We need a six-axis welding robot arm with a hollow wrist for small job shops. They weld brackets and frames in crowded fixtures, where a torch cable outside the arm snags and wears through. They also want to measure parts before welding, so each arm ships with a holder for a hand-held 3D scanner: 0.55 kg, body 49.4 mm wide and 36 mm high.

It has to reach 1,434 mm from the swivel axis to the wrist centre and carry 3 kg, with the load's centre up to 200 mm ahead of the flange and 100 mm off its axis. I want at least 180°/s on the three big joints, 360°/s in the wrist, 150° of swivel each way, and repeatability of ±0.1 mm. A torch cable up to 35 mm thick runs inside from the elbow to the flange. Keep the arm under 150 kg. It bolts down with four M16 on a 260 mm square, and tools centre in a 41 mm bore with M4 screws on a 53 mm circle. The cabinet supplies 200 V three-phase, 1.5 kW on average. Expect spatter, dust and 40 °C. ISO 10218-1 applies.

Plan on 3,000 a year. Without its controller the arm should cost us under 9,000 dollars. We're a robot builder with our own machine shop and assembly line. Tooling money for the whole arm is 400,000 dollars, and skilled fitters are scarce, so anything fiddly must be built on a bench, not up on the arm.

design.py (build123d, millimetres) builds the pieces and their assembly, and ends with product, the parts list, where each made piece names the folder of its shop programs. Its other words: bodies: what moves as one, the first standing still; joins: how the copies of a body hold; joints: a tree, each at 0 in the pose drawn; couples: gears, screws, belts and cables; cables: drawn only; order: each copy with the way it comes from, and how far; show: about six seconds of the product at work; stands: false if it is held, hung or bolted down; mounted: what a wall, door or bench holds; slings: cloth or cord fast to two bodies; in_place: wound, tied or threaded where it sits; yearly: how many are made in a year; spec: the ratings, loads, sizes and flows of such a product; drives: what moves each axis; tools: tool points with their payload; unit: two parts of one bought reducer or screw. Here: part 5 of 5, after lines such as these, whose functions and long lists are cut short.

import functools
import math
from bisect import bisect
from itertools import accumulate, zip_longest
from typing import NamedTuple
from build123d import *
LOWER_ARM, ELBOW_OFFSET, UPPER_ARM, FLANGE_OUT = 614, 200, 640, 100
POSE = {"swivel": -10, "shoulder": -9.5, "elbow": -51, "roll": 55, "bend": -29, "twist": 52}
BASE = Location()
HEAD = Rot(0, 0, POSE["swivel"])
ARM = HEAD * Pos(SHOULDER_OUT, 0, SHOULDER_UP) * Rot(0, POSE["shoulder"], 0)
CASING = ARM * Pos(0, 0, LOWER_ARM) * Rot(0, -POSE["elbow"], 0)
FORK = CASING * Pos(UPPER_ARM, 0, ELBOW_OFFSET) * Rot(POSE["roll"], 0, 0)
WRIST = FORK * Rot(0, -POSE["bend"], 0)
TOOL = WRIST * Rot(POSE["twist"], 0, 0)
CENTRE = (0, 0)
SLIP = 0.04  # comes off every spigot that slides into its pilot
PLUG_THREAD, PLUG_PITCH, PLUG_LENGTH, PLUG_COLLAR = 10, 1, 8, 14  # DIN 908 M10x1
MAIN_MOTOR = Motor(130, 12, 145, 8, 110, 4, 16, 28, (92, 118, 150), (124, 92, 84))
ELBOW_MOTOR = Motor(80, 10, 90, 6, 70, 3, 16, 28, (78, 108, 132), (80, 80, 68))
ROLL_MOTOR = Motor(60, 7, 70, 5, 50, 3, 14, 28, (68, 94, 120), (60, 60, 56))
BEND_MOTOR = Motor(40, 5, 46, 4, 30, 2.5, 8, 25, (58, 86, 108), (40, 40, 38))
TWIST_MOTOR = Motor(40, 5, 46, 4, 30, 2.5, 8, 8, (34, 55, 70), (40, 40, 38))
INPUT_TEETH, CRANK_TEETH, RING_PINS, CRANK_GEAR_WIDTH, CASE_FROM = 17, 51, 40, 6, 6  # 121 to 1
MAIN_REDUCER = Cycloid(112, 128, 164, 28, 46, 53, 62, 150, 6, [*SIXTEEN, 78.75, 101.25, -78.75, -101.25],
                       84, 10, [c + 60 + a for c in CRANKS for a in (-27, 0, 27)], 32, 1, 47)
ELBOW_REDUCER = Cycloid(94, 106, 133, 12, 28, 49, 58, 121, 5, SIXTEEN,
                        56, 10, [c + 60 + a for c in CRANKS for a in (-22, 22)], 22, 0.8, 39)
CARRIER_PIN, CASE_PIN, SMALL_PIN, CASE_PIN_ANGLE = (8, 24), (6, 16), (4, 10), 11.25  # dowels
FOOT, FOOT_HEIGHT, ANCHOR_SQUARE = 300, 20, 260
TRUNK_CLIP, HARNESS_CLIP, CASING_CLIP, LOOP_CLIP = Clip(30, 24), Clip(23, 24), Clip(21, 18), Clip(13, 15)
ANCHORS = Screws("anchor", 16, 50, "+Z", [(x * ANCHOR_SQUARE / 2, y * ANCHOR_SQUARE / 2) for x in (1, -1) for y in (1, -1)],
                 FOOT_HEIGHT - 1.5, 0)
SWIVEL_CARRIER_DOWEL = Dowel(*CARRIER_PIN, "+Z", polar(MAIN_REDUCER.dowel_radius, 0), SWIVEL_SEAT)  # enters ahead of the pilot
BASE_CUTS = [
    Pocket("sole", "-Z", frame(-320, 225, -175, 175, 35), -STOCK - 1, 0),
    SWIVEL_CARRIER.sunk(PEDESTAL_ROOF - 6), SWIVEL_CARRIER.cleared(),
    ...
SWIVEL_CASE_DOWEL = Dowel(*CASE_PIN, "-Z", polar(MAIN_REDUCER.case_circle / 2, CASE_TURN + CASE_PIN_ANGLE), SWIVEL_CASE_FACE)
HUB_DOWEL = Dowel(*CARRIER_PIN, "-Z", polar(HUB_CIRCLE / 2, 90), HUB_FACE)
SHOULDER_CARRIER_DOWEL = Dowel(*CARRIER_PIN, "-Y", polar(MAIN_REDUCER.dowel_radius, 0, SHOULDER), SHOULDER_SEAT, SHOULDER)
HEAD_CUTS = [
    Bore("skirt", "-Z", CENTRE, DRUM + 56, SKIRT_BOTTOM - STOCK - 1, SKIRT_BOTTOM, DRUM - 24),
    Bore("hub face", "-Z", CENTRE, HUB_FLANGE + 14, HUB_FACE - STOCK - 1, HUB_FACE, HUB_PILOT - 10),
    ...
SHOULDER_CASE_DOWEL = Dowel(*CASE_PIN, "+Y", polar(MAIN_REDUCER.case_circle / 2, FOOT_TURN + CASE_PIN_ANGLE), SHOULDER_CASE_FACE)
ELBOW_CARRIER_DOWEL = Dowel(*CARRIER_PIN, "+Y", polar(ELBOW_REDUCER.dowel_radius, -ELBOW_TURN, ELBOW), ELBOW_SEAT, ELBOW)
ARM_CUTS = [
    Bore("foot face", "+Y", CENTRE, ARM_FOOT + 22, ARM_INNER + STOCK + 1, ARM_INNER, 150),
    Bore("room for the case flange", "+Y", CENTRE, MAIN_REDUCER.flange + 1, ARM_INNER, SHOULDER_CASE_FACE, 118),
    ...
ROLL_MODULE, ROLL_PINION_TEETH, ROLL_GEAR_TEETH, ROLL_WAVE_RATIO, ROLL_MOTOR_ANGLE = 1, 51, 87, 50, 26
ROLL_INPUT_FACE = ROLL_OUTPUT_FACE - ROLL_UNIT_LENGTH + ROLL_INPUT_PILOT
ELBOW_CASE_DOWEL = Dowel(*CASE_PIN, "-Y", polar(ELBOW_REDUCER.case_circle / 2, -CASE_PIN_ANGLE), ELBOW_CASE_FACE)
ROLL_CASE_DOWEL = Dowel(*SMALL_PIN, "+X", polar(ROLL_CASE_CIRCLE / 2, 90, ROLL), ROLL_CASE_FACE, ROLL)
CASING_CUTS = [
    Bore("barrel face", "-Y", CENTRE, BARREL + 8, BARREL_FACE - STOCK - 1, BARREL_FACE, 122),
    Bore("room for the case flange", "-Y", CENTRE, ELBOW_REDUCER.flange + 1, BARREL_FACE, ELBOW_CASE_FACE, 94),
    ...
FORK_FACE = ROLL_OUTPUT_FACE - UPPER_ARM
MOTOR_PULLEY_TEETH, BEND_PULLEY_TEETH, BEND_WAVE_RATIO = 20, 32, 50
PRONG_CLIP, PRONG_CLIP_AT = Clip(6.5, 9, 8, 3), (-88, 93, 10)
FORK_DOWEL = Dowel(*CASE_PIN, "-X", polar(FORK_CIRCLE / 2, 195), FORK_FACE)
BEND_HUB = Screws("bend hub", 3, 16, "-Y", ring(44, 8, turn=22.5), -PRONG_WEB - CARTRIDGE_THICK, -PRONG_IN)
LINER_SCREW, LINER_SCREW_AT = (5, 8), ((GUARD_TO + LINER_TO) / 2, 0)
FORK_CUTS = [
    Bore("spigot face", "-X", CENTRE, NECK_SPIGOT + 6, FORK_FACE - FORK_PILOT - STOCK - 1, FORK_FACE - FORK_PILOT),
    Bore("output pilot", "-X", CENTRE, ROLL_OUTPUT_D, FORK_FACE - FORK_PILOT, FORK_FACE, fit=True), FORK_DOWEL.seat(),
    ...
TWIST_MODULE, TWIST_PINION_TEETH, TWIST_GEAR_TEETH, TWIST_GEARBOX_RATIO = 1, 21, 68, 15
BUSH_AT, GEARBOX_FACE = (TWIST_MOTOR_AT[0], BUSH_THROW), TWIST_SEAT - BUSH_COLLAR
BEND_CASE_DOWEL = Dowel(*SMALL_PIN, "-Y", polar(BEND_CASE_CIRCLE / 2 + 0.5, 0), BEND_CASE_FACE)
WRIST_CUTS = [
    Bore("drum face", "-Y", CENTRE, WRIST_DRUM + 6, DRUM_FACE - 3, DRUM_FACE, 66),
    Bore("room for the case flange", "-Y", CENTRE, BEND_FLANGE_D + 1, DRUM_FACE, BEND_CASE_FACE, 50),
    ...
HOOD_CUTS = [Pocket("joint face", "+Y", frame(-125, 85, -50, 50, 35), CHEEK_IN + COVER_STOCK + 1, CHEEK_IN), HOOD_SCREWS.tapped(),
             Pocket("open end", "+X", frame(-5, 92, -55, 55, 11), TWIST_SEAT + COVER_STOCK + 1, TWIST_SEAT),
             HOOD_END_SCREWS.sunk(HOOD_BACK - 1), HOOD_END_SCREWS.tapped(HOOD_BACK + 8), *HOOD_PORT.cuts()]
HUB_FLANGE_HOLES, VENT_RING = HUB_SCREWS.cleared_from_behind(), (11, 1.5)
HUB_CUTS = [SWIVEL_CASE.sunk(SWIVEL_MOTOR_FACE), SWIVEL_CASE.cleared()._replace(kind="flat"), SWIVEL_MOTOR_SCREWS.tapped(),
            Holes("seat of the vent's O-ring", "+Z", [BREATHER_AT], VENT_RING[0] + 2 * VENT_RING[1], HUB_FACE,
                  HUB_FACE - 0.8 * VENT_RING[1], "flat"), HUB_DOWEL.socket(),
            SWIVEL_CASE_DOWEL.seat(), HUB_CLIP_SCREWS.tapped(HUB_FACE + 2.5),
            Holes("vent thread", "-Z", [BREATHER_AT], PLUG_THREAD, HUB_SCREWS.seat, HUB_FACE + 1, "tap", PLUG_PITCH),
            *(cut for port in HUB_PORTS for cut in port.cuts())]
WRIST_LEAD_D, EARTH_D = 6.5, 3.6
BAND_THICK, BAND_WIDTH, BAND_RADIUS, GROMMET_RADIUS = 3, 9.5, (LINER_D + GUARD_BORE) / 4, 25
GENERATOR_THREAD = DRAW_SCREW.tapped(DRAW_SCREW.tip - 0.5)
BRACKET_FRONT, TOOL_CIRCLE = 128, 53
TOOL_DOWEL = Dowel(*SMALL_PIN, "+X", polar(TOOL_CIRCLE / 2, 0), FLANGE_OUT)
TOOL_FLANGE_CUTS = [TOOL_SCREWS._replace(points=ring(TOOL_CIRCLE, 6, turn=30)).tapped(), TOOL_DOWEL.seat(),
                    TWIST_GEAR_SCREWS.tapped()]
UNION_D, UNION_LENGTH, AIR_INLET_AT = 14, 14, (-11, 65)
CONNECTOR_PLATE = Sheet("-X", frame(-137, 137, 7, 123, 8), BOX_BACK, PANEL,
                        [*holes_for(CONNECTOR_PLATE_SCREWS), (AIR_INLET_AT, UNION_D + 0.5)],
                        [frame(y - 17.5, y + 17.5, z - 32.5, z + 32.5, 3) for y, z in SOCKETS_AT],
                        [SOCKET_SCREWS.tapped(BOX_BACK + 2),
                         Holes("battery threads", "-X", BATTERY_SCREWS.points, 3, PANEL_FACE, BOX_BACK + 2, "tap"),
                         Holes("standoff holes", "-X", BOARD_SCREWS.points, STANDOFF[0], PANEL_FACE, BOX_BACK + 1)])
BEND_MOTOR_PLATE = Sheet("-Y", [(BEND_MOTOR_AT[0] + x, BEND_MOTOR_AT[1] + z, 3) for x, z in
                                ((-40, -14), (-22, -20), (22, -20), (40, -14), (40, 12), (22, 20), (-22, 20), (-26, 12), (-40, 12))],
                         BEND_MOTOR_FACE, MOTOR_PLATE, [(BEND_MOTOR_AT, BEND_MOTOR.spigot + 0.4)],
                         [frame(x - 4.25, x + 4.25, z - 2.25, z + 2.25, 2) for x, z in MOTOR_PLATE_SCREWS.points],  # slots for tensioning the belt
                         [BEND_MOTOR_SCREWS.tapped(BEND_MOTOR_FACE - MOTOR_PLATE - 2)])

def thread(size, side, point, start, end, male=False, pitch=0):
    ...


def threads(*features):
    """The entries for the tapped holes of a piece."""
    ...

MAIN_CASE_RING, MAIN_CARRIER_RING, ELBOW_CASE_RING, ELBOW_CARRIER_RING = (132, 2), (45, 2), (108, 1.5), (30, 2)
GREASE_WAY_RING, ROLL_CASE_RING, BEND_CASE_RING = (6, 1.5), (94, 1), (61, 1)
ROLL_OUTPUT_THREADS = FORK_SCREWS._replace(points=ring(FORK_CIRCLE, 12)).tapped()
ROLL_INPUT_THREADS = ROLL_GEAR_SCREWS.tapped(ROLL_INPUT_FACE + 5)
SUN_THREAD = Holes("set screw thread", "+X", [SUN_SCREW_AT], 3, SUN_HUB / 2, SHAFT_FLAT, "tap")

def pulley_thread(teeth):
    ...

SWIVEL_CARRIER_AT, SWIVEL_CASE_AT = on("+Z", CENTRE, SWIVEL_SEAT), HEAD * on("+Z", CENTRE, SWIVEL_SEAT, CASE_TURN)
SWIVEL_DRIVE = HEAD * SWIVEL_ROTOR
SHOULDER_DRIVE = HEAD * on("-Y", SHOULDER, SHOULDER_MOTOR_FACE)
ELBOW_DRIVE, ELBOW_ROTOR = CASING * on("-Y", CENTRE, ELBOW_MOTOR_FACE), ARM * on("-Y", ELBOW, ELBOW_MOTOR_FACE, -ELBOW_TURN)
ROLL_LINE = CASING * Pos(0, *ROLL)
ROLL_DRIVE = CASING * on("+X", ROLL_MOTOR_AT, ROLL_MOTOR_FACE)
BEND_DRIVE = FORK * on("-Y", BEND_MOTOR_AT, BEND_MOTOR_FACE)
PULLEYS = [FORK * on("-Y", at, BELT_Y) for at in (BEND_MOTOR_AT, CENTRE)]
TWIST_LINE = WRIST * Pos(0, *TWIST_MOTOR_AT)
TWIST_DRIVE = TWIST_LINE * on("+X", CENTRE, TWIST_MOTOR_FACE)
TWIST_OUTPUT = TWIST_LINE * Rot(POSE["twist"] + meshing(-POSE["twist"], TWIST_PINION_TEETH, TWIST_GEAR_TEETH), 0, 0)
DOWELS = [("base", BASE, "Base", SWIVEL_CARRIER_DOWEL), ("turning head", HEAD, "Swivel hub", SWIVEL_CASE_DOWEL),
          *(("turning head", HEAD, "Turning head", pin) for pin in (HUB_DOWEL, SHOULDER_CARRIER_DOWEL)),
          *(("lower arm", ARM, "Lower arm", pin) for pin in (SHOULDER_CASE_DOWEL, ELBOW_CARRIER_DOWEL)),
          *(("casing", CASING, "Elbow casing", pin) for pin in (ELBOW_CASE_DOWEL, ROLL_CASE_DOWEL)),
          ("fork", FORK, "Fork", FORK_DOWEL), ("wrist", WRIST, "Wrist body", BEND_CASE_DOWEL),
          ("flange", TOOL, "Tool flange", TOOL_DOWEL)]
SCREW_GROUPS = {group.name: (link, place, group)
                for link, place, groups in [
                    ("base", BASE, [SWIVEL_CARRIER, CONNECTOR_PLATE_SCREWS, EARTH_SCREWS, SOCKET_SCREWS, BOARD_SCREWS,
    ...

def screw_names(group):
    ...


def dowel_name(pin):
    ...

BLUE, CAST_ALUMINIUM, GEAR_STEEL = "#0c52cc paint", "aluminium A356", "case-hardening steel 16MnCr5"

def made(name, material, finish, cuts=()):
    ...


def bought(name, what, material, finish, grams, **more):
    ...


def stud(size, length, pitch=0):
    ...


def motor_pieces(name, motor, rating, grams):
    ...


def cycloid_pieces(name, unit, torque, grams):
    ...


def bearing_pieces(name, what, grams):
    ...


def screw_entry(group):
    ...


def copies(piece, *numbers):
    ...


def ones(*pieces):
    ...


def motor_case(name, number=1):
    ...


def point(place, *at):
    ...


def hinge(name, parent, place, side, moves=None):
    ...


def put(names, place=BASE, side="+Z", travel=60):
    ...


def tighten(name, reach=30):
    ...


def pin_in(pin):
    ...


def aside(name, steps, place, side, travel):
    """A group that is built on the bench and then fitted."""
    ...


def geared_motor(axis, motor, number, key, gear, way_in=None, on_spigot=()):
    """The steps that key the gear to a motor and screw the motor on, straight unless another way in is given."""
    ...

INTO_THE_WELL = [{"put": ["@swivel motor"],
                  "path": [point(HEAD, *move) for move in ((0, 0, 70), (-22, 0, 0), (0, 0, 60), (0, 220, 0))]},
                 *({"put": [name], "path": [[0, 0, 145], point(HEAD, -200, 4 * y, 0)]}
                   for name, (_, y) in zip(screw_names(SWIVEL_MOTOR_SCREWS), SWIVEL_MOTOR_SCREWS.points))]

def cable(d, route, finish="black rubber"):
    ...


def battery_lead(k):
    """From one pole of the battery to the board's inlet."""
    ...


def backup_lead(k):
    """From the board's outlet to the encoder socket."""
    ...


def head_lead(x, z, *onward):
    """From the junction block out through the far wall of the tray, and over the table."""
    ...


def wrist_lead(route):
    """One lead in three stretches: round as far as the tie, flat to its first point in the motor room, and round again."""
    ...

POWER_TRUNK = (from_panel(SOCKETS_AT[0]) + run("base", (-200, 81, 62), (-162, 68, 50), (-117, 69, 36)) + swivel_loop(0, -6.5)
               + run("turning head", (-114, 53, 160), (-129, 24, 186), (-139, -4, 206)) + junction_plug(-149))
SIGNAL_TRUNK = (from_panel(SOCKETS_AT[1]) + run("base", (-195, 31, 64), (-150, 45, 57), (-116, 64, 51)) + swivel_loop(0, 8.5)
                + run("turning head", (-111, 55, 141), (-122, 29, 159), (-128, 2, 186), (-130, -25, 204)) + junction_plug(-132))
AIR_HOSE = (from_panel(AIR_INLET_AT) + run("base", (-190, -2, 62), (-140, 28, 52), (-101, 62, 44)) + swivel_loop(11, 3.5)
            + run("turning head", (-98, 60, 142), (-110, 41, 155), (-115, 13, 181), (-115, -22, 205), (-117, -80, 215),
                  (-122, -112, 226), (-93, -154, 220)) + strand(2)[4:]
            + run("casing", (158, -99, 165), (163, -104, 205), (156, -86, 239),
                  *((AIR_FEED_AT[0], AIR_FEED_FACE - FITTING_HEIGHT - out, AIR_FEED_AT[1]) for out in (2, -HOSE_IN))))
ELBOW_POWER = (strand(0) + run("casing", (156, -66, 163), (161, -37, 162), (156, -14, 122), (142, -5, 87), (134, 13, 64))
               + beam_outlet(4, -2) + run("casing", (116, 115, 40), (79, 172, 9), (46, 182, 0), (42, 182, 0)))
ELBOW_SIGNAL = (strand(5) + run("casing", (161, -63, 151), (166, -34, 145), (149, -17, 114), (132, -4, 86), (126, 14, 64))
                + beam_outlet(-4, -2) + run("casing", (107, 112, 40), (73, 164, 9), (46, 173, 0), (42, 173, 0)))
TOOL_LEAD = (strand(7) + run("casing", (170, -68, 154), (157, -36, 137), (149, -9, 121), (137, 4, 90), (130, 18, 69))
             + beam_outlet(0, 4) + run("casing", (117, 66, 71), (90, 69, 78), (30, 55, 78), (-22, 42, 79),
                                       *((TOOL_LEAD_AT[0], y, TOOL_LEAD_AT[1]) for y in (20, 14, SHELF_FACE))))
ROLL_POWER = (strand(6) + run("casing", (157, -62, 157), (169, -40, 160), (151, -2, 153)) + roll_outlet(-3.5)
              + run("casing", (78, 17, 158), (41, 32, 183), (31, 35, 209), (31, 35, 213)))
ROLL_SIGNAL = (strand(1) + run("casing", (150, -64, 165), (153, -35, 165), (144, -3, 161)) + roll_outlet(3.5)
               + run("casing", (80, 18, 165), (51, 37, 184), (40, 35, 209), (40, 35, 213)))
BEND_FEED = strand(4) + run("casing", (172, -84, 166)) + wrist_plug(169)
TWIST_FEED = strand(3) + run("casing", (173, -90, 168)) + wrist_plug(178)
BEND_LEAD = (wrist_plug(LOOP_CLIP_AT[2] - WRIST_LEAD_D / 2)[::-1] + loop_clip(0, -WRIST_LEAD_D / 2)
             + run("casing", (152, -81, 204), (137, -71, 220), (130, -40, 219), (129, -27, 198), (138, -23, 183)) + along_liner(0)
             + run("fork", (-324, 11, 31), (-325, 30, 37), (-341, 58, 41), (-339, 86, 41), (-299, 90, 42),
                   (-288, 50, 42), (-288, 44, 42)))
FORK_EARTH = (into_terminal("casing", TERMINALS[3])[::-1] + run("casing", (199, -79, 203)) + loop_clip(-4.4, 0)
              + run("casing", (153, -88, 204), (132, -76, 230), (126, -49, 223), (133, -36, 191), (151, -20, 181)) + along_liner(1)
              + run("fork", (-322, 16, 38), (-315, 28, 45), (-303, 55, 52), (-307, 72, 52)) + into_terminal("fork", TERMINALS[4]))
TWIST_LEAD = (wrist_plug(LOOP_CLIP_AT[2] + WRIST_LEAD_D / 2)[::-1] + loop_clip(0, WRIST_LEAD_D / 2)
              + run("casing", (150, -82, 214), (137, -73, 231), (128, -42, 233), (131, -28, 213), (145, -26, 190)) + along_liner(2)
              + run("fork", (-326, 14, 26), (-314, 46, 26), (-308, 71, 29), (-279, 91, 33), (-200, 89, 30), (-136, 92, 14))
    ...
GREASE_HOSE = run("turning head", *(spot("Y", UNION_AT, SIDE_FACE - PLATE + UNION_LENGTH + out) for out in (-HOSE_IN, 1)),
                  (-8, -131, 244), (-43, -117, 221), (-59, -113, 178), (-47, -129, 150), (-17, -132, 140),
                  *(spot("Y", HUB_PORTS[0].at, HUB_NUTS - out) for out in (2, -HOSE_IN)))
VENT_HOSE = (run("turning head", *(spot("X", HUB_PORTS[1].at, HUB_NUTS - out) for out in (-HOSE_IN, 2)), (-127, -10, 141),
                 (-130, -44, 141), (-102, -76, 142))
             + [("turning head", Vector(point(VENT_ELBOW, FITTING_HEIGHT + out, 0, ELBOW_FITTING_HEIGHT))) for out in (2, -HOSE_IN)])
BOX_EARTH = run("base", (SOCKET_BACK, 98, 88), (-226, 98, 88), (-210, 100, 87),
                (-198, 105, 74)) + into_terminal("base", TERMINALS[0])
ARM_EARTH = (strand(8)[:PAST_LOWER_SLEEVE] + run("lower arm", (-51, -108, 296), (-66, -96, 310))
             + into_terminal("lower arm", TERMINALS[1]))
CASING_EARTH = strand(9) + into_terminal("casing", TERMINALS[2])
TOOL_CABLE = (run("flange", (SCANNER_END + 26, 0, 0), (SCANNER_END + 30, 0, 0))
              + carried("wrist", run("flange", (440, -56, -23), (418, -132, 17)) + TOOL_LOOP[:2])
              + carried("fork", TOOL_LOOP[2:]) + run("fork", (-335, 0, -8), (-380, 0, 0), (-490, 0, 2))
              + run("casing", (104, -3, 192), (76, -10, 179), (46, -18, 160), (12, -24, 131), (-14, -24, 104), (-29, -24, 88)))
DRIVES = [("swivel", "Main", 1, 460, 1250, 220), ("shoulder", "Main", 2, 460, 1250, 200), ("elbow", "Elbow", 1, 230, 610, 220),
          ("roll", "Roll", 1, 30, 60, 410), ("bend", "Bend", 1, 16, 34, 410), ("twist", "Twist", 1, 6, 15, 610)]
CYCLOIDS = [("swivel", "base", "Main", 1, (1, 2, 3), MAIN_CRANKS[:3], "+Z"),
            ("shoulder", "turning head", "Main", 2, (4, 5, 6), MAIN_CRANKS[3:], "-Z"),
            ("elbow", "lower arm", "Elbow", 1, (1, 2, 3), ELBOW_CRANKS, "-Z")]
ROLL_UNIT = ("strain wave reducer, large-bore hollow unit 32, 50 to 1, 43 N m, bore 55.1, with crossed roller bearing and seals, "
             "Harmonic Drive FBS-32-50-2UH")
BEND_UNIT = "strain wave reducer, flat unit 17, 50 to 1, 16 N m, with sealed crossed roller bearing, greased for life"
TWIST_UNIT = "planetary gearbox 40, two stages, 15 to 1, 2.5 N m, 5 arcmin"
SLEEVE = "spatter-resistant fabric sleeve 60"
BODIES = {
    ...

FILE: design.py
    "turning head": [*ones("Turning head", "Swivel hub", "Main reducer case", "Case O-ring", "Junction block", "Tray cover",
                           "Side cover", "Grease union", "Union nut", "Guide foot", "Guide tube", "Guide grommet", "Cleat",
                           "Lower sleeve", "Harness clip", "Tray grommet", "Breather", "Elbow fitting", "Vent O-ring"),
                     *motor_case("Main", 1), *motor_case("Main", 2), "Main reducer carrier-2", "Carrier O-ring-2",
                     *copies("Input seal", 1, 2), *copies("Fitting", 1, 2), "Trunk clip-2"],
    "lower arm": [*ones("Lower arm", "Harness plate", "Upper sleeve", "Elbow reducer carrier", "Elbow carrier O-ring",
                        "Grease way O-ring"), "Main reducer case-2", "Case O-ring-2",
                  *copies("Grease plug", 1, 2, 3), *copies("Harness clip", 2, 3), "Earth terminal-2"],
    "casing": [*ones("Elbow casing", "Domed cover", "Elbow reducer case", "Elbow O-ring", "Roll seal", "Roll reducer case",
                     "Liner bearing outer ring", "Tool socket", "Roll O-ring", "Casing clip", "Loop clip", "Wrist connector"),
               *motor_case("Elbow"), *motor_case("Roll"), "Centring ring-1", "Input seal-3", *copies("Fitting", 3, 4),
               *copies("Grease plug", 4, 5, 6, 7), *copies("Casing grommet", 1, 2), *copies("Earth terminal", 3, 4)],

    "fork": [*ones("Fork", "Roll reducer output", "Roll liner", "Lead guard", "Liner bearing inner ring", "Belt cover",
                   "Cable cover", "Motor plate", "Belt", "Bearing cartridge", "Bend reducer hub", "Hollow pivot", "Pivot bush",
                   "Neck grommet", "Pivot bearing inner ring", "Liner screw", "Lead tie", "Prong clip"), *motor_case("Bend"),
             *copies("Input bearing outer ring", 1, 2), *copies("Post", 1, 2), *copies("Hole plug", 1, 2), "Earth terminal-5"],
    "wrist": [*ones("Wrist body", "Motor cover", "Bend reducer case", "Pivot bearing outer ring", "Twist gearbox case", "Gear seal",
                    "Twist bearing outer ring", "Bearing cap", "Flange seal", "Bend O-ring", "Mesh bush"), *motor_case("Twist"),
              *copies("Grease plug", 8, 9), "Gearbox plug-1"],
    "flange": [*ones("Tool flange", "Twist gear", "Twist bearing inner ring", "Tool bracket", "Scanner"),
               *copies("Clamp plate", 1, 2), *copies("Clamp pad", 1, 2), *copies("Nut M4", 1, 2, 3, 4)],
    "swivel rotor": ["Main motor rotor-1", "Key-1", "Swivel input gear-1"],
    "shoulder rotor": ["Main motor rotor-2", "Key-2", "Shoulder input gear-1"],
    "elbow rotor": ["Elbow motor rotor-1", "Key-3", "Elbow input gear-1"],
    "roll rotor": ["Roll motor rotor-1", "Key-4", "Roll pinion-1"],
    "roll input": ones("Roll wave generator", "Roll gear"),
    "bend rotor": ones("Bend motor rotor", "Motor pulley", "Set screw"),
    "bend input": [*ones("Bend input shaft", "Bend pulley", "Bend wave generator", "Small key"), "Set screw-2",
                   *copies("Input bearing inner ring", 1, 2)],
    "twist rotor": [*ones("Twist motor rotor", "Twist gearbox sun"), "Set screw-3"],
    "twist pinion": [*ones("Twist gearbox carrier", "Twist pinion"), "Small key-2"],
    **{f"{axis} crank {k + 1}": [f"{size} reducer crank-{n}"] for axis, _, size, _, cranks, _, _ in CYCLOIDS
       for k, n in enumerate(cranks)},
}
for carrier, _, screw_group in SCREW_GROUPS.values():
    BODIES[carrier] += screw_names(screw_group)
for carrier, _, _, clocking_pin in DOWELS:
    BODIES[carrier].append(dowel_name(clocking_pin))

product = {
    "name": "Six-axis hollow-wrist welding robot",
    "yearly": 3000,
    "pieces": {
        **made("Base", "cast iron", BLUE, BASE_CUTS),
        **made("Turning head", "ductile iron", BLUE, HEAD_CUTS),
        **made("Swivel hub", "cast iron", "cast iron", HUB_CUTS),
        **made("Lower arm", CAST_ALUMINIUM, BLUE, ARM_CUTS),
        **made("Elbow casing", CAST_ALUMINIUM, BLUE, CASING_CUTS),
        **made("Domed cover", CAST_ALUMINIUM, BLUE),
        **made("Fork", CAST_ALUMINIUM, BLUE, FORK_CUTS),
        **made("Belt cover", CAST_ALUMINIUM, BLUE),
        **made("Cable cover", CAST_ALUMINIUM, BLUE),
        **made("Wrist body", CAST_ALUMINIUM, BLUE, WRIST_CUTS),
        **made("Motor cover", CAST_ALUMINIUM, BLUE, HOOD_CUTS),
        **made("Swivel input gear", GEAR_STEEL, "ground steel"),
        **made("Shoulder input gear", GEAR_STEEL, "ground steel"),
        **made("Elbow input gear", GEAR_STEEL, "ground steel"),
        **made("Roll pinion", GEAR_STEEL, "ground steel"),
        **made("Roll gear", GEAR_STEEL, "ground steel"),
        **made("Twist pinion", GEAR_STEEL, "ground steel"),
        **made("Twist gear", GEAR_STEEL, "ground steel"),
        **made("Roll liner", "mild steel S235", "blackened steel"),
        **made("Lead guard", "mild steel S235", "blackened steel"),
        **made("Bearing cartridge", "steel C45", "bright steel"),
        **made("Bend input shaft", "alloy steel 42CrMo4", "bright steel"),
        **made("Hollow pivot", "steel C45", "bright steel"),
        **made("Tool flange", "alloy steel 42CrMo4", "blackened steel", TOOL_FLANGE_CUTS),
        **made("Bearing cap", "aluminium 6061-T6", BLUE),
        **made("Connector plate", "mild steel S235", BLUE, CONNECTOR_PLATE.drilled),
        **made("Tray cover", "steel DC01", BLUE),
        **made("Side cover", "steel DC01", BLUE),
        **made("Harness plate", "steel DC01", BLUE),
        **made("Guide foot", "mild steel S235", BLUE),
        **made("Guide tube", "mild steel S235", BLUE),
        **made("Cleat", "aluminium 6061-T6", BLUE),
        **made("Motor plate", "mild steel S235", "zinc steel", BEND_MOTOR_PLATE.drilled),
        **made("Battery board", "FR4", "green plastic"),
        **made("Tool bracket", "aluminium 6061-T6", "#e2e1de paint"),
        **made("Clamp plate", "aluminium 5052-H32", "#e2e1de paint"),
        **made("Clamp pad", "rubber", "#e3df45 rubber"),
        **made("Stop pin", "steel C45", "blackened steel"),
        **made("Mesh bush", "steel C45", "bright steel"),
        **made("Centring ring", "aluminium 6061-T6", "aluminium"),
        # The roll reducer is a catalogue unit, ordered with two dowel holes. Motors and the other reducers are built to the robot
        # maker's order; the twist drive is a gearmotor without an adapter, two thirds as long as a stock pair
        **motor_pieces("Main", MAIN_MOTOR, "1 kW, 4.8 N m, 4500 rpm", 6500),
        **motor_pieces("Elbow", ELBOW_MOTOR, "750 W, 2.4 N m, 6000 rpm", 3000),
        **motor_pieces("Roll", ROLL_MOTOR, "400 W, 1.27 N m, 6000 rpm", 1700),
        **motor_pieces("Bend", BEND_MOTOR, "100 W, 0.32 N m, 6000 rpm", 700),
        **motor_pieces("Twist", TWIST_MOTOR, "50 W, 0.16 N m, 6000 rpm", 500),
        **cycloid_pieces("Main", MAIN_REDUCER, 500, (2300, 3900, 150)),
        **cycloid_pieces("Elbow", ELBOW_REDUCER, 245, (1200, 2400, 90)),
        **bought("Roll reducer case", ROLL_UNIT, "alloy steel", "grey steel", 1000),
        **bought("Roll reducer output", ROLL_UNIT, "alloy steel", "bright steel", 650, threads=threads(ROLL_OUTPUT_THREADS)),
        **bought("Roll wave generator", ROLL_UNIT, "alloy steel", "bright steel", 550, threads=threads(ROLL_INPUT_THREADS)),
        **bought("Bend reducer case", BEND_UNIT, "alloy steel", "blackened steel", 300),
        **bought("Bend reducer hub", BEND_UNIT, "alloy steel", "blackened steel", 200, threads=threads(BEND_HUB.tapped())),
        **bought("Bend wave generator", BEND_UNIT, "alloy steel", "bright steel", 70, threads=threads(GENERATOR_THREAD)),
        **bought("Twist gearbox case", TWIST_UNIT, "alloy steel", "grey steel", 170),
        **bought("Twist gearbox carrier", TWIST_UNIT, "alloy steel", "bright steel", 70),
        **bought("Twist gearbox sun", TWIST_UNIT, "alloy steel", "bright steel", 8, threads=threads(SUN_THREAD)),
        **bearing_pieces("Liner", "thin section ball bearing 6709, 45 x 55 x 6, sealed", 25),
        **bearing_pieces("Input", "ball bearing 688, 8 x 16 x 5, sealed, clearance C4", 4),
        **bearing_pieces("Pivot", "thin section ball bearing 6710, 50 x 62 x 6, sealed", 34),
        **bearing_pieces("Twist", "slim crossed roller bearing 60 x 76 x 8", 95),
        **bought("Input seal", "rotary shaft seal 28 x 40 x 7, type A, fkm", "rubber FKM", "black rubber", 10),
        **bought("Roll seal", "rotary shaft seal 60 x 75 x 8, type A, fkm", "rubber FKM", "black rubber", 28),
        **bought("Gear seal", "rotary shaft seal 45 x 55 x 5, type A, nbr", "rubber NBR", "black rubber", 8),
        **bought("Flange seal", "rotary shaft seal 65 x 75 x 5, type A, nbr", "rubber NBR", "black rubber", 11),
        **{f"{name} O-ring": {"bought": "ORING {}x{}".format(*size)}
           for name, size in [
               ("Carrier", MAIN_CARRIER_RING), ("Case", MAIN_CASE_RING), ("Elbow", ELBOW_CASE_RING),
               ("Elbow carrier", ELBOW_CARRIER_RING), ("Vent", VENT_RING),
               ("Grease way", GREASE_WAY_RING), ("Roll", ROLL_CASE_RING), ("Bend", BEND_CASE_RING)]},
        **bought("Motor pulley", "timing pulley HTD 3M, 20 teeth, 6 mm belt, bore 8", "aluminium 6061", "aluminium", 5,
                 threads=[pulley_thread(MOTOR_PULLEY_TEETH)]),
        **bought("Bend pulley", "timing pulley HTD 3M, 32 teeth, 6 mm belt, bore 8", "aluminium 6061", "aluminium", 15,
                 threads=[pulley_thread(BEND_PULLEY_TEETH)]),
        **bought("Belt", "timing belt round-tooth 3 mm, 6 wide, endless, 660 long, 220 teeth", "rubber", "black rubber", 9,
                 flexible=True),
        **bought("Key", "parallel key DIN6885 A 5 x 5 x 16, steel C45", "steel C45", "bright steel", 3),
        **bought("Small key", "parallel key DIN6885 A 2 x 2 x 8, steel C45", "steel C45", "bright steel", 0.25),
        **bought("Grease plug", "screw plug DIN908 M10x1, steel, hexagon socket 5", "mild steel S235", BLUE, 7,
                 threads=stud(PLUG_THREAD, PLUG_LENGTH, PLUG_PITCH)),
        **bought("Fitting", "straight tube fitting M10x1 for 6 mm hose", "brass", "brass", 25,
                 threads=stud(PLUG_THREAD, PLUG_LENGTH, PLUG_PITCH)),
        **bought("Elbow fitting", "swivelling elbow tube fitting M10x1 for 6 mm hose", "brass", "brass", 40,
                 threads=stud(PLUG_THREAD, PLUG_LENGTH, PLUG_PITCH)),
        **bought("Breather", "breather M10x1 with sintered filter", "brass", "brass", 25,
                 threads=stud(PLUG_THREAD, PLUG_LENGTH, PLUG_PITCH)),
        **bought("Grease union", "bulkhead grease union M14x1 with plug", "steel", BLUE, 36,
                 threads=stud(UNION_D, UNION_LENGTH, 1)),
        **bought("Air union", "bulkhead air union M14x1 with plug", "steel", "zinc steel", 36,
                 threads=stud(UNION_D, UNION_LENGTH, 1)),
        **bought("Union nut", "thin nut M14x1", "steel", "zinc steel", 6, threads=[thread(UNION_D, "Z", CENTRE, 0, 5, pitch=1)]),
        **bought("Post", "male-female hexagon standoff M5 x 9 + 7, steel, painted", "steel", "white paint", 7, threads=stud(5, 7)),
        **bought("Swivel buffer", "rubber buffer sleeve 19.5 x 26 x 20", "rubber", "black rubber", 5),
        **bought("Glide strip", "self-adhesive polyamide glide tape 115 x 1 x 670", "PA6", "white plastic", 87, flexible=True),
        **bought("Guide grommet", "rubber end grommet for a 48 mm bore", "rubber", "black rubber", 14),
        **bought("Tray grommet", "rubber cable grommet for a 28 mm hole", "rubber", "black rubber", 3),
        **bought("Casing grommet", "rubber cable grommet for a 22 mm hole", "rubber", "black rubber", 2),
        **bought("Pivot bush", "plastic sleeve bush 43 x 45", "acetal (POM)", "white plastic", 3),
        **bought("Neck grommet", "slit rubber cable grommet for three leads and a 24 x 17 slot", "rubber", "black rubber", 2),
        **bought("Hole plug", "rubber blanking plug 12", "rubber", "black rubber", 1),
        **bought("Gearbox plug", "rubber blanking plug 4, nbr", "rubber NBR", "black rubber", 0.1),
        # The power and encoder sockets are coded differently, so that their plugs can't be swapped.
        **bought("Base socket", "heavy-duty connector size 10B, bulkhead housing, 42 poles, 250 V 10 A, with coding pins",
                 "aluminium", "grey paint", 190),
        **bought("Junction block", "keyed multi-pole connector block, 96 poles, 250 V 10 A", "PA6", "white plastic", 70),
        **bought("Wrist connector", "keyed connector block, two plugs of 12 poles, 250 V 5 A", "PA6", "white plastic", 30),
        **bought("Tool socket", "keyed 12-pole socket for the tool cable, 30 V 2 A", "PA6", "black plastic", 15),
        **bought("Battery", "lithium battery pack 3.6 V 5.2 Ah with protection, in a screw-on holder", "ABS", "black plastic", 55),
        **bought("Lower sleeve", SLEEVE + " x 560", "fabric", "#8f8b7b fabric", 70, flexible=True),
        **bought("Upper sleeve", SLEEVE + " x 450", "fabric", "#8f8b7b fabric", 60, flexible=True),
        **{f"{name} clip": {"bought": f"rubber-lined retaining clip DIN 3016, {clip.d} x {clip.width}, for M{clip.screw}",
                            "material": "steel", "finish": "zinc steel", "grams": grams}
           for name, clip, grams in [("Trunk", TRUNK_CLIP, 18), ("Harness", HARNESS_CLIP, 15), ("Casing", CASING_CLIP, 13),
                                     ("Loop", LOOP_CLIP, 9), ("Prong", PRONG_CLIP, 2)]},
        **bought("Lead tie", "low-profile cable tie 4.8 x 200", "PA6", "black plastic", 1, flexible=True),
        **bought("Earth terminal", "ring terminal DIN 46234, 6 - 2.5", "copper", "zinc steel", 1),
        **bought("Anchor screw", "anchor screw M16 with socket head, class 12.9", "steel", "blackened steel", 70,
                 threads=stud(ANCHORS.size, ANCHORS.seat)),
        **bought("Scanner", "hand-held 3D scanner 24 V 10 W", "ABS", "#27375c plastic", 550),
        "Standoff": {"bought": "STANDOFF M3x8"},
        "Set screw": {"bought": "ISO4026 M3x4"},
        "Liner screw": {"bought": "ISO4026 M{}x{}".format(*LINER_SCREW)},
        **{f"Dowel {d}x{length}": {"bought": f"diamond dowel pin {d} x {length}, hardened and ground, shank p6, head {d - SLIP}",
                                   "material": "steel", "finish": "ground steel", "grams": grams}
           for (d, length), grams in [(SMALL_PIN, 0.8), (CASE_PIN, 2.8), (CARRIER_PIN, 7.2)]},
        "Nut M4": {"bought": "ISO10511 M4"},
        # Screws are class 12.9. Those in the open are sprayed with the arm; hidden ones of their sizes are drawn blue too
        **{group.piece: screw_entry(group) for _, _, group in SCREW_GROUPS.values()},
    },
    "bodies": BODIES,
    "joins": [
        *([a, b, "press"]
          for a, b in [
              ("Input seal-1", "Swivel hub-1"), ("Input seal-2", "Turning head-1"), ("Input seal-3", "Elbow casing-1"),
              ("Roll seal-1", "Elbow casing-1"),
              ("Gear seal-1", "Wrist body-1"), ("Flange seal-1", "Bearing cap-1"), ("Stop pin-1", "Base-1"),
              *((dowel_name(pin), f"{piece}-1") for _, _, piece, pin in DOWELS), ("Swivel buffer-1", "Stop pin-1"),
              ("Liner bearing outer ring-1", "Elbow casing-1"),
              ("Twist bearing outer ring-1", "Wrist body-1"), ("Twist bearing inner ring-1", "Tool flange-1"),
              *((f"Input bearing outer ring-{k}", "Bearing cartridge-1") for k in (1, 2)),
              *((f"Input bearing inner ring-{k}", "Bend input shaft-1") for k in (1, 2)),
              ("Twist pinion-1", "Twist gearbox carrier-1"), ("Guide grommet-1", "Guide tube-1"),
              ("Tray grommet-1", "Turning head-1"), ("Pivot bush-1", "Hollow pivot-1"), ("Gearbox plug-1", "Twist gearbox case-1"),
              *((name, "Elbow casing-1") for name in copies("Casing grommet", 1, 2)),
              ("Neck grommet-1", "Fork-1"), *((plug, "Fork-1") for plug in copies("Hole plug", 1, 2)),
              *((standoff, "Connector plate-1") for standoff in copies("Standoff", 1, 2, 3, 4))]),
        ["Pivot bearing outer ring-1", "Wrist body-1", "glue"],  # anaerobic retaining compound
        ["Lead guard-1", "Fork-1", "glue"],  # anaerobic retaining compound
        ["Centring ring-1", "Roll motor stator-1", "glue"],  # anaerobic retaining compound; its outside takes liquid gasket
        ["Lead tie-1", "Roll liner-1", "tie"],
        ["Glide strip-1", "Base-1", "glue"],
        ["Guide tube-1", "Guide foot-1", "weld"],  # MAG, a flare seam on each side
        *([f"Clamp pad-{k}", f"Clamp plate-{k}", "glue"] for k in (1, 2)),
        *([f"{which} sleeve-1", f"Harness clip-{k + 1}", "clamp"] for k, which in enumerate(("Lower", "Lower", "Upper"))),
    ],
    # The upper sleeve's far cuff is tied round the harness in the spout; the tie isn't drawn
    "slings": [["Lower sleeve-1", "turning head", "lower arm"], ["Upper sleeve-1", "lower arm", "casing"]],
    "joints": [
        hinge("swivel", "base", SWIVEL_CARRIER_AT * Pos(0, 0, 30), "+Z", "turning head"),
        hinge("shoulder", "turning head", ARM, "+Y", "lower arm"),
        hinge("elbow", "lower arm", CASING, "-Y", "casing"),
        hinge("roll", "casing", FORK * Pos(FORK_FACE, 0, 0), "+X", "fork"),
        hinge("bend", "fork", WRIST, "-Y", "wrist"),
        hinge("twist", "wrist", TOOL * Pos(FLANGE_OUT, 0, 0), "+X", "flange"),
        *(hinge(f"{axis} crank {k + 1}", link, place * Pos(0, 0, 30), side) for axis, link, _, _, _, places, side in CYCLOIDS
          for k, place in enumerate(places)),
        hinge("swivel rotor", "turning head", SWIVEL_DRIVE, "-Z"),
        hinge("shoulder rotor", "turning head", SHOULDER_DRIVE, "-Z"),
        hinge("elbow rotor", "casing", ELBOW_DRIVE, "+Z"),
        hinge("roll input", "casing", ROLL_LINE * Pos(ROLL_INPUT_FACE, 0, 0), "+X"),
        hinge("roll rotor", "casing", ROLL_DRIVE, "+Z"),
        hinge("bend input", "fork", PULLEYS[1], "+Z"),
        hinge("bend rotor", "fork", BEND_DRIVE, "+Z"),
        hinge("twist pinion", "wrist", TWIST_LINE * Pos(GEARBOX_FACE, 0, 0), "+X"),
        hinge("twist rotor", "wrist", TWIST_DRIVE, "+Z"),
    ],
    "couples": [
        *({"follows": f"{axis} crank {k + 1}", "drive": axis, "ratio": RING_PINS,
           "between": [f"{size} reducer crank-{n}", f"{size} reducer case-{unit}"], "unit": True}
          for axis, _, size, unit, cranks, _, _ in CYCLOIDS for k, n in enumerate(cranks)),
        # The swivel and elbow motors ride on the reducer's case, which adds one turn: 121 to 1, against 120 to 1 at the shoulder.
        *({"follows": f"{axis} rotor", "drive": f"{axis} crank 1",
           "ratio": -CRANK_TEETH / INPUT_TEETH - (axis != "shoulder") / RING_PINS,
           "between": [f"{axis.title()} input gear-1", f"{size} reducer crank-{cranks[0]}"]}
          for axis, _, size, _, cranks, _, _ in CYCLOIDS),
        {"follows": "roll input", "drive": "roll", "ratio": -ROLL_WAVE_RATIO,
         "between": ones("Roll wave generator", "Roll reducer output"), "unit": True},
        {"follows": "roll rotor", "drive": "roll input", "ratio": -ROLL_GEAR_TEETH / ROLL_PINION_TEETH,
         "between": ones("Roll pinion", "Roll gear")},
        {"follows": "bend input", "drive": "bend", "ratio": BEND_WAVE_RATIO + 1,
         "between": ones("Bend wave generator", "Bend reducer case"), "unit": True},
        {"follows": "bend rotor", "drive": "bend input", "between": ones("Motor pulley", "Bend pulley"), "belt": "Belt-1"},
        {"follows": "twist pinion", "drive": "twist", "ratio": -TWIST_GEAR_TEETH / TWIST_PINION_TEETH,
         "between": ones("Twist pinion", "Twist gear")},
        {"follows": "twist rotor", "drive": "twist pinion", "ratio": TWIST_GEARBOX_RATIO,
         "between": ones("Twist gearbox sun", "Twist gearbox carrier"), "unit": True},
    ],
    "drives": [{"joint": joint, "by": [f"{motor} motor stator-{k}", f"{motor} motor rotor-{k}"], "rated": rated, "peak": peak,
                "speed": speed, "brake": True}
               for joint, motor, k, rated, peak, speed in DRIVES],
    "tools": [{"on": "Tool flange-1", "at": point(TOOL, FLANGE_OUT, 0, 0), "payload_kg": 3}],
    # Rails, all from the controller's cabinet, whose two-channel stop circuit cuts the drives and lets the brakes close:
    #   Base socket-1: six drive outputs, 200 V three-phase (swivel and shoulder 7 A, elbow 4.4 A, roll 2.5 A, bend 0.9 A, twist 0.6 A;
    #                  three times that for 3 s, on two contacts a phase for the first three), six brake outputs (24 V, 2.2 A in all)
    #                  and protective earth. The cabinet has the breakers and fuses.
    #   Base socket-2: six serial encoder inputs with 5 V, 1 A in all, and the tool's lines with 24 V, 0.4 A for the scanner.
    #   Battery: 3.6 V, 0.2 mA, through the battery board into the encoder trunk.
    # One trunk from each socket reaches the junction block. From there the swivel, shoulder, elbow and roll motors each have a power
    # and brake lead (1.5 mm2, roll 0.75 mm2) and an encoder lead. The bend and twist motors each have one hybrid lead (4 x 0.75 mm2,
    # a brake pair and three screened pairs of 0.14 mm2), which is parted at the wrist connector, so that the fork comes off with it.
    # The tool's lines go on to the tool socket. Base, lower arm, casing and fork each have an earth wire of 2.5 mm2 on a screw of its
    # own; head and wrist are earthed by the earth core of their motors (wrist: 0.07 ohm).
    # Air for the tool runs from the union at the base to a fitting in the cable room, and through the drilled rib to the outlet.
    # The swivel's vent runs from the hub's port to the elbow under its flange, and through the sealed way in the head to the breather.
    "cables": [
        # Both trunks and the air hose are laced into one flat band along the swivel's loop; the lacing isn't drawn
        cable(17, POWER_TRUNK), cable(13, SIGNAL_TRUNK, "grey rubber"), cable(6, AIR_HOSE, "blue plastic"),
        *(cable(EARTH_D, lead, "green rubber") for lead in (BOX_EARTH, ARM_EARTH, CASING_EARTH)),
        cable(BAND_THICK, FORK_EARTH, "green rubber"),  # 2.5 mm2 in thin-wall ETFE
        *(cable(1.6, lead(offset), finish) for lead in (battery_lead, backup_lead)
          for offset, finish in ((1, "red rubber"), (-1, "black rubber"))),
        cable(8, head_lead(5, -5, (-45, 118, 262), (0, 100, 298), (10, 72, 315), (10, 50, 316))),  # swivel power and brake
        cable(6, head_lead(5, 5, (-55, 116, 273), (-18, 96, 304), (-10, 70, 317), (-10, 50, 318)), "grey rubber"),  # swivel encoder
        cable(8, head_lead(-5, -5, (0, 142, 250), (110, 145, 290), (158, 145, 365), (160, 145, 400))),  # shoulder power and brake
        cable(6, head_lead(-5, 5, (0, 142, 262), (100, 145, 300), (138, 145, 365), (140, 145, 400)),
              "grey rubber"),  # shoulder encoder
        cable(7, ELBOW_POWER), cable(6, ELBOW_SIGNAL, "grey rubber"),
        cable(6.5, ROLL_POWER), cable(6, ROLL_SIGNAL, "grey rubber"),
        *(cable(WRIST_LEAD_D, lead) for lead in (BEND_FEED, TWIST_FEED)), *wrist_lead(BEND_LEAD), *wrist_lead(TWIST_LEAD),
        cable(4, TOOL_LEAD),
        *(cable(6, hose, "white plastic") for hose in (GREASE_HOSE, VENT_HOSE)),
        cable(14, TOOL_CABLE, "#34363a rubber"),
    ],
    "order": [
        put("Base-1"), put("Stop pin-1"), put("Swivel buffer-1"), pin_in(SWIVEL_CARRIER_DOWEL), tighten("earth"),
        put("Earth terminal-1", side="-X"), tighten("box earth", 50),
        put("Glide strip-1", travel=130), put("Trunk clip-1", travel=130), tighten("base clip", 130),
        *aside("connector plate", [put("Connector plate-1"), put(copies("Standoff", 1, 2, 3, 4), side="-X"),
                                   put(copies("Base socket", 1, 2), side="-X"), tighten("socket"),
                                   put("Battery board-1", side="+X"), tighten("board"), put("Battery-1", side="+X"),
                                   tighten("battery"), put("Air union-1", side="-X"), put("Union nut-2", side="+X")], BASE, "-X",
               60),
        tighten("connector plate"),
        *aside("turning head", [
            put("Turning head-1"), pin_in(HUB_DOWEL),
            *aside("swivel drive", [put([*ones("Main reducer case", "Main reducer carrier"),
                                         *copies("Main reducer crank", 1, 2, 3)]), put("Case O-ring-1"),
                                    put("Carrier O-ring-1", side="-Z"),
                                    *aside("hub", [put("Swivel hub-1"), pin_in(SWIVEL_CASE_DOWEL)], BASE, "+Z", 60),
                                    tighten("swivel case"), put("Input seal-1"), put("Fitting-1", HEAD, "-Y"),
                                    put("Fitting-2", HEAD, "-X"), put("Elbow fitting-1", side="-Z"), put("Vent O-ring-1"),
                                    put("Trunk clip-2", side="-Z"), tighten("hub clip")], BASE, "-Z", 220),
            tighten("swivel hub")], BASE, "+Z", 150),
        tighten("swivel carrier"),
        put("Input seal-2", HEAD, "+Y"), pin_in(SHOULDER_CARRIER_DOWEL), put("Carrier O-ring-2", HEAD, "-Y"),

        put(["Main reducer case-2", "Main reducer carrier-2", *copies("Main reducer crank", 4, 5, 6)], HEAD, "-Y"),
        tighten("shoulder carrier"),
        *geared_motor("shoulder", "Main", 2, 2, "Shoulder input gear-1"),
        put("Case O-ring-2", HEAD, "-Y"),
        *aside("lower arm", [put("Lower arm-1"), pin_in(SHOULDER_CASE_DOWEL), pin_in(ELBOW_CARRIER_DOWEL)], HEAD, "-Y", 100),
        tighten("shoulder case"),
        *geared_motor("swivel", "Main", 1, 1, "Swivel input gear-1", INTO_THE_WELL),
        *aside("forearm", [
            put("Elbow casing-1"), put("Input seal-3", CASING, "+Y"), put("Roll seal-1", CASING, "+X", 130),
            pin_in(ELBOW_CASE_DOWEL), pin_in(ROLL_CASE_DOWEL), put("Elbow O-ring-1", CASING, "-Y"),
            put([*ones("Elbow reducer case", "Elbow reducer carrier"), *copies("Elbow reducer crank", 1, 2, 3)], CASING, "-Y", 100),
            tighten("elbow case"),
            *geared_motor("elbow", "Elbow", 1, 3, "Elbow input gear-1"),
            *aside("roll reducer", [put(ones("Roll reducer case", "Roll reducer output", "Roll wave generator")),
                                    put("Roll O-ring-1", CASING, "-X"), put("Roll gear-1", CASING, "-X"), tighten("roll gear")],
                   CASING, "+X", 130), tighten("roll case"),
            *geared_motor("roll", "Roll", 1, 4, "Roll pinion-1", on_spigot=["Centring ring-1"]),
            put("Fitting-3", CASING, "-X"), put("Grease plug-4", CASING, "-Y"), put("Grease plug-5", CASING, "+X"),
            put(copies("Grease plug", 6, 7), CASING, "+Y"), put("Fitting-4", CASING, "-Y"),
            put("Wrist connector-1", CASING, "-Y"), tighten("wrist connector"),
            put(ones("Elbow carrier O-ring", "Grease way O-ring"), CASING, "-Y"),
            put("Casing grommet-1", CASING, "+Y"), put("Casing grommet-2", CASING, "-X"), put("Tool socket-1", CASING, "-Y"),
            tighten("tool socket"),
        # The wrist leads go into the neck with their slit grommet; the guard slides over them, and they are taped to its wall.
        # Their round ends and plugs pass the reducer's empty bore with the fork, and the liner then comes in from the back.
        *aside("fork", [put("Fork-1"), pin_in(FORK_DOWEL), put("Neck grommet-1", FORK, "-X"), put("Lead guard-1", FORK, "-X"),
                        put(["Earth terminal-5", "Prong clip-1"], FORK, "+Y"), tighten("fork earth"), tighten("prong clip")],
               FORK, "+X", 200),
        tighten("fork"), put(ones("Liner bearing outer ring", "Liner bearing inner ring"), FORK, "-X", 100),
        put("Roll liner-1", FORK, "-X", 280), put("Liner screw-1", FORK, "-Z"),
        {"put": ["Lead tie-1"], "in_place": "tied"},
        put(copies("Hole plug", 1, 2), FORK, "+X"), put(copies("Post", 1, 2), FORK),
        *aside("wrist", [
            put("Wrist body-1"), put(ones("Pivot bearing outer ring", "Pivot bearing inner ring"), WRIST, "+Y"),
            put("Gear seal-1", WRIST, "+X"),
            pin_in(BEND_CASE_DOWEL), tighten("jacking hole"), put("Bend O-ring-1", WRIST, "-Y"),
            put(ones("Bend reducer case", "Bend reducer hub", "Bend wave generator"), WRIST, "-Y"), tighten("bend case"),
            *aside("flange", [put("Tool flange-1"), put(ones("Twist bearing outer ring", "Twist bearing inner ring"), WRIST, "-X"),
                              put("Twist gear-1", WRIST, "-X"), tighten("twist gear"), pin_in(TOOL_DOWEL)], WRIST, "+X", 60),
            put("Bearing cap-1", WRIST, "+X"), tighten("bearing cap"), put("Flange seal-1", WRIST, "+X"),
            # The pinion is pressed on while the gearbox's back is open to a tube anvil under the carrier; the motor then slides in.
            *aside("twist drive", [
                put([*motor_case("Twist"), "Twist motor rotor-1"]),
                *aside("twist gearbox", [put(ones("Twist gearbox case", "Twist gearbox carrier", "Twist gearbox sun")),
                                         put("Small key-2", TWIST_OUTPUT, "+Y"), put("Twist pinion-1", WRIST, "+X")],
                       WRIST, "+X", 60),
                put("Set screw-3", WRIST, "+Y"), put("Gearbox plug-1", WRIST, "+Y"), put("Mesh bush-1", WRIST, "+X")],
                WRIST, "-X", 150),
            tighten("twist drive"), put("Grease plug-8", WRIST)], FORK, "+X", 130),
        *aside("pivot", [put("Hollow pivot-1"), put("Pivot bush-1", FORK, "+Y")], FORK, "+Y", 60), tighten("pivot"),
        put("Motor cover-1", WRIST, "-X", 105), tighten("cover end"), tighten("motor cover"), put("Grease plug-9", WRIST),
        # No press force passes the balls. A sleeve drives the inner bearing onto the shaft by its inner ring. A stepped ram then bears
        # on the shaft and on that bearing's outer ring, and a flat ring anvil backs the flange and both rings of the outer bearing.
        *aside("bend input", [put("Bearing cartridge-1"),
                              put(ones("Input bearing outer ring", "Input bearing inner ring"), FORK, "-Y"),
                              *aside("bend shaft", [put("Bend input shaft-1"),
                                                    put(["Input bearing outer ring-2", "Input bearing inner ring-2"], FORK, "-Y")],
                                     FORK, "+Y", 60), put("Small key-1", FORK, "+X"),
                              put("Bend pulley-1", FORK, "-Y"), put("Set screw-2", FORK, "+X")], FORK, "-Y", 70),
        tighten("bend hub"), tighten("generator"),
        *aside("bend motor", [put([*motor_case("Bend"), "Bend motor rotor-1"]), put("Motor plate-1", FORK, "-Y"),
                              tighten("bend motor"), put("Motor pulley-1", FORK, "-Y"), put("Set screw-1", FORK, "+X")], FORK, "-Y",
               140),
        # The endless belt is laid over the pulleys with the motor slid toward the wrist, then tensioned
        {"put": ["Belt-1"], "in_place": "wound"}, tighten("motor plate")], ARM, "+Y", 100),
        tighten("elbow carrier"), put(copies("Grease plug", 1, 2, 3), ARM, "-Y"),
        put("Breather-1"), put("Tray grommet-1", HEAD, "+Y"), put("Junction block-1"), tighten("tray junction"),
        put([*copies("Harness clip", 1, 2, 3), *ones("Casing clip", "Loop clip")], HEAD, "-Y"),
        {"put": ["Lower sleeve-1"], "in_place": "threaded"}, {"put": ["Upper sleeve-1"], "in_place": "threaded"},
        tighten("head clip"), tighten("arm clip", 50), tighten("casing clip"), put(copies("Earth terminal", 2, 3, 4), ARM, "-Y"),
        tighten("arm earth", 50), tighten("casing earth"),
        put("Tray cover-1"), tighten("tray cover"),
        *aside("guide", [put("Guide foot-1"), put("Guide tube-1")], HEAD, "+Z", 60), tighten("guide foot"), put("Cleat-1"),
        tighten("cleat"), put("Guide grommet-1", HEAD, "-Y", 20),
        *aside("side cover", [put("Side cover-1"), put("Grease union-1", HEAD, "-Y"), put("Union nut-1", HEAD, "+Y")], HEAD, "-Y",
               60), tighten("side cover"),
        put("Harness plate-1", ARM, "-Y"), tighten("harness plate"), put("Domed cover-1", CASING, "-Y"), tighten("dome"),
        put("Belt cover-1", FORK, "-Y"), tighten("belt cover"), put("Cable cover-1", FORK, "+Y"), tighten("cable cover"),
        *({"put": [name], "path": [[0, 0, ANCHORS.length + 5], [0, 2 * y, 0]]}
          for name, (_, y) in zip(copies("Anchor screw", 1, 2, 3, 4), ANCHORS.points)),
        put("Tool bracket-1", TOOL, "+X"), tighten("tool"),
        put("Clamp plate-1", TOOL, "+Y"), put("Clamp pad-1", TOOL, "-Y"), tighten("tie"), put("Scanner-1", TOOL, "-Y", 80),
        *aside("loose jaw", [put("Clamp plate-2"), put("Clamp pad-2", TOOL, "+Y")], TOOL, "-Y", 60),
        put(copies("Nut M4", 1, 2, 3, 4), TOOL, "-Y"),
    ],
    "show": [
        {"move": {"swivel": -35, "shoulder": 12, "elbow": 22, "roll": -55, "bend": -30, "twist": -60}, "seconds": 1.3},
        {"move": {"swivel": -35, "shoulder": 32, "elbow": 34, "roll": -55, "bend": -21, "twist": -100}, "seconds": 0.8},
        {"move": {"swivel": 10, "shoulder": 22, "elbow": 18, "roll": -55, "bend": -15, "twist": 0}, "seconds": 1.2, "steady": True},
        {"move": {"swivel": 55, "shoulder": 32, "elbow": 34, "roll": -55, "bend": -21, "twist": 110}, "seconds": 1.2,
         "steady": True},
        {"move": {"swivel": 40, "shoulder": 5, "elbow": 40, "roll": -110, "bend": 30, "twist": 60}, "seconds": 0.9},
        {"move": dict.fromkeys(POSE, 0), "seconds": 1.1},
    ],
    "stands": False,  # it is bolted to the floor
    "mounted": ["Base-1", *copies("Anchor screw", 1, 2, 3, 4)],
    "spec": {"grams": 131200, "volts": 200, "watts": 1500,  # 130 kg and an estimated 1.2 kg of scanner and clamp
             "mates": [["Base-1", f"holes {ANCHOR_SQUARE}"], ["Tool flange-1", f"PCD {TOOL_CIRCLE}"]]},
}
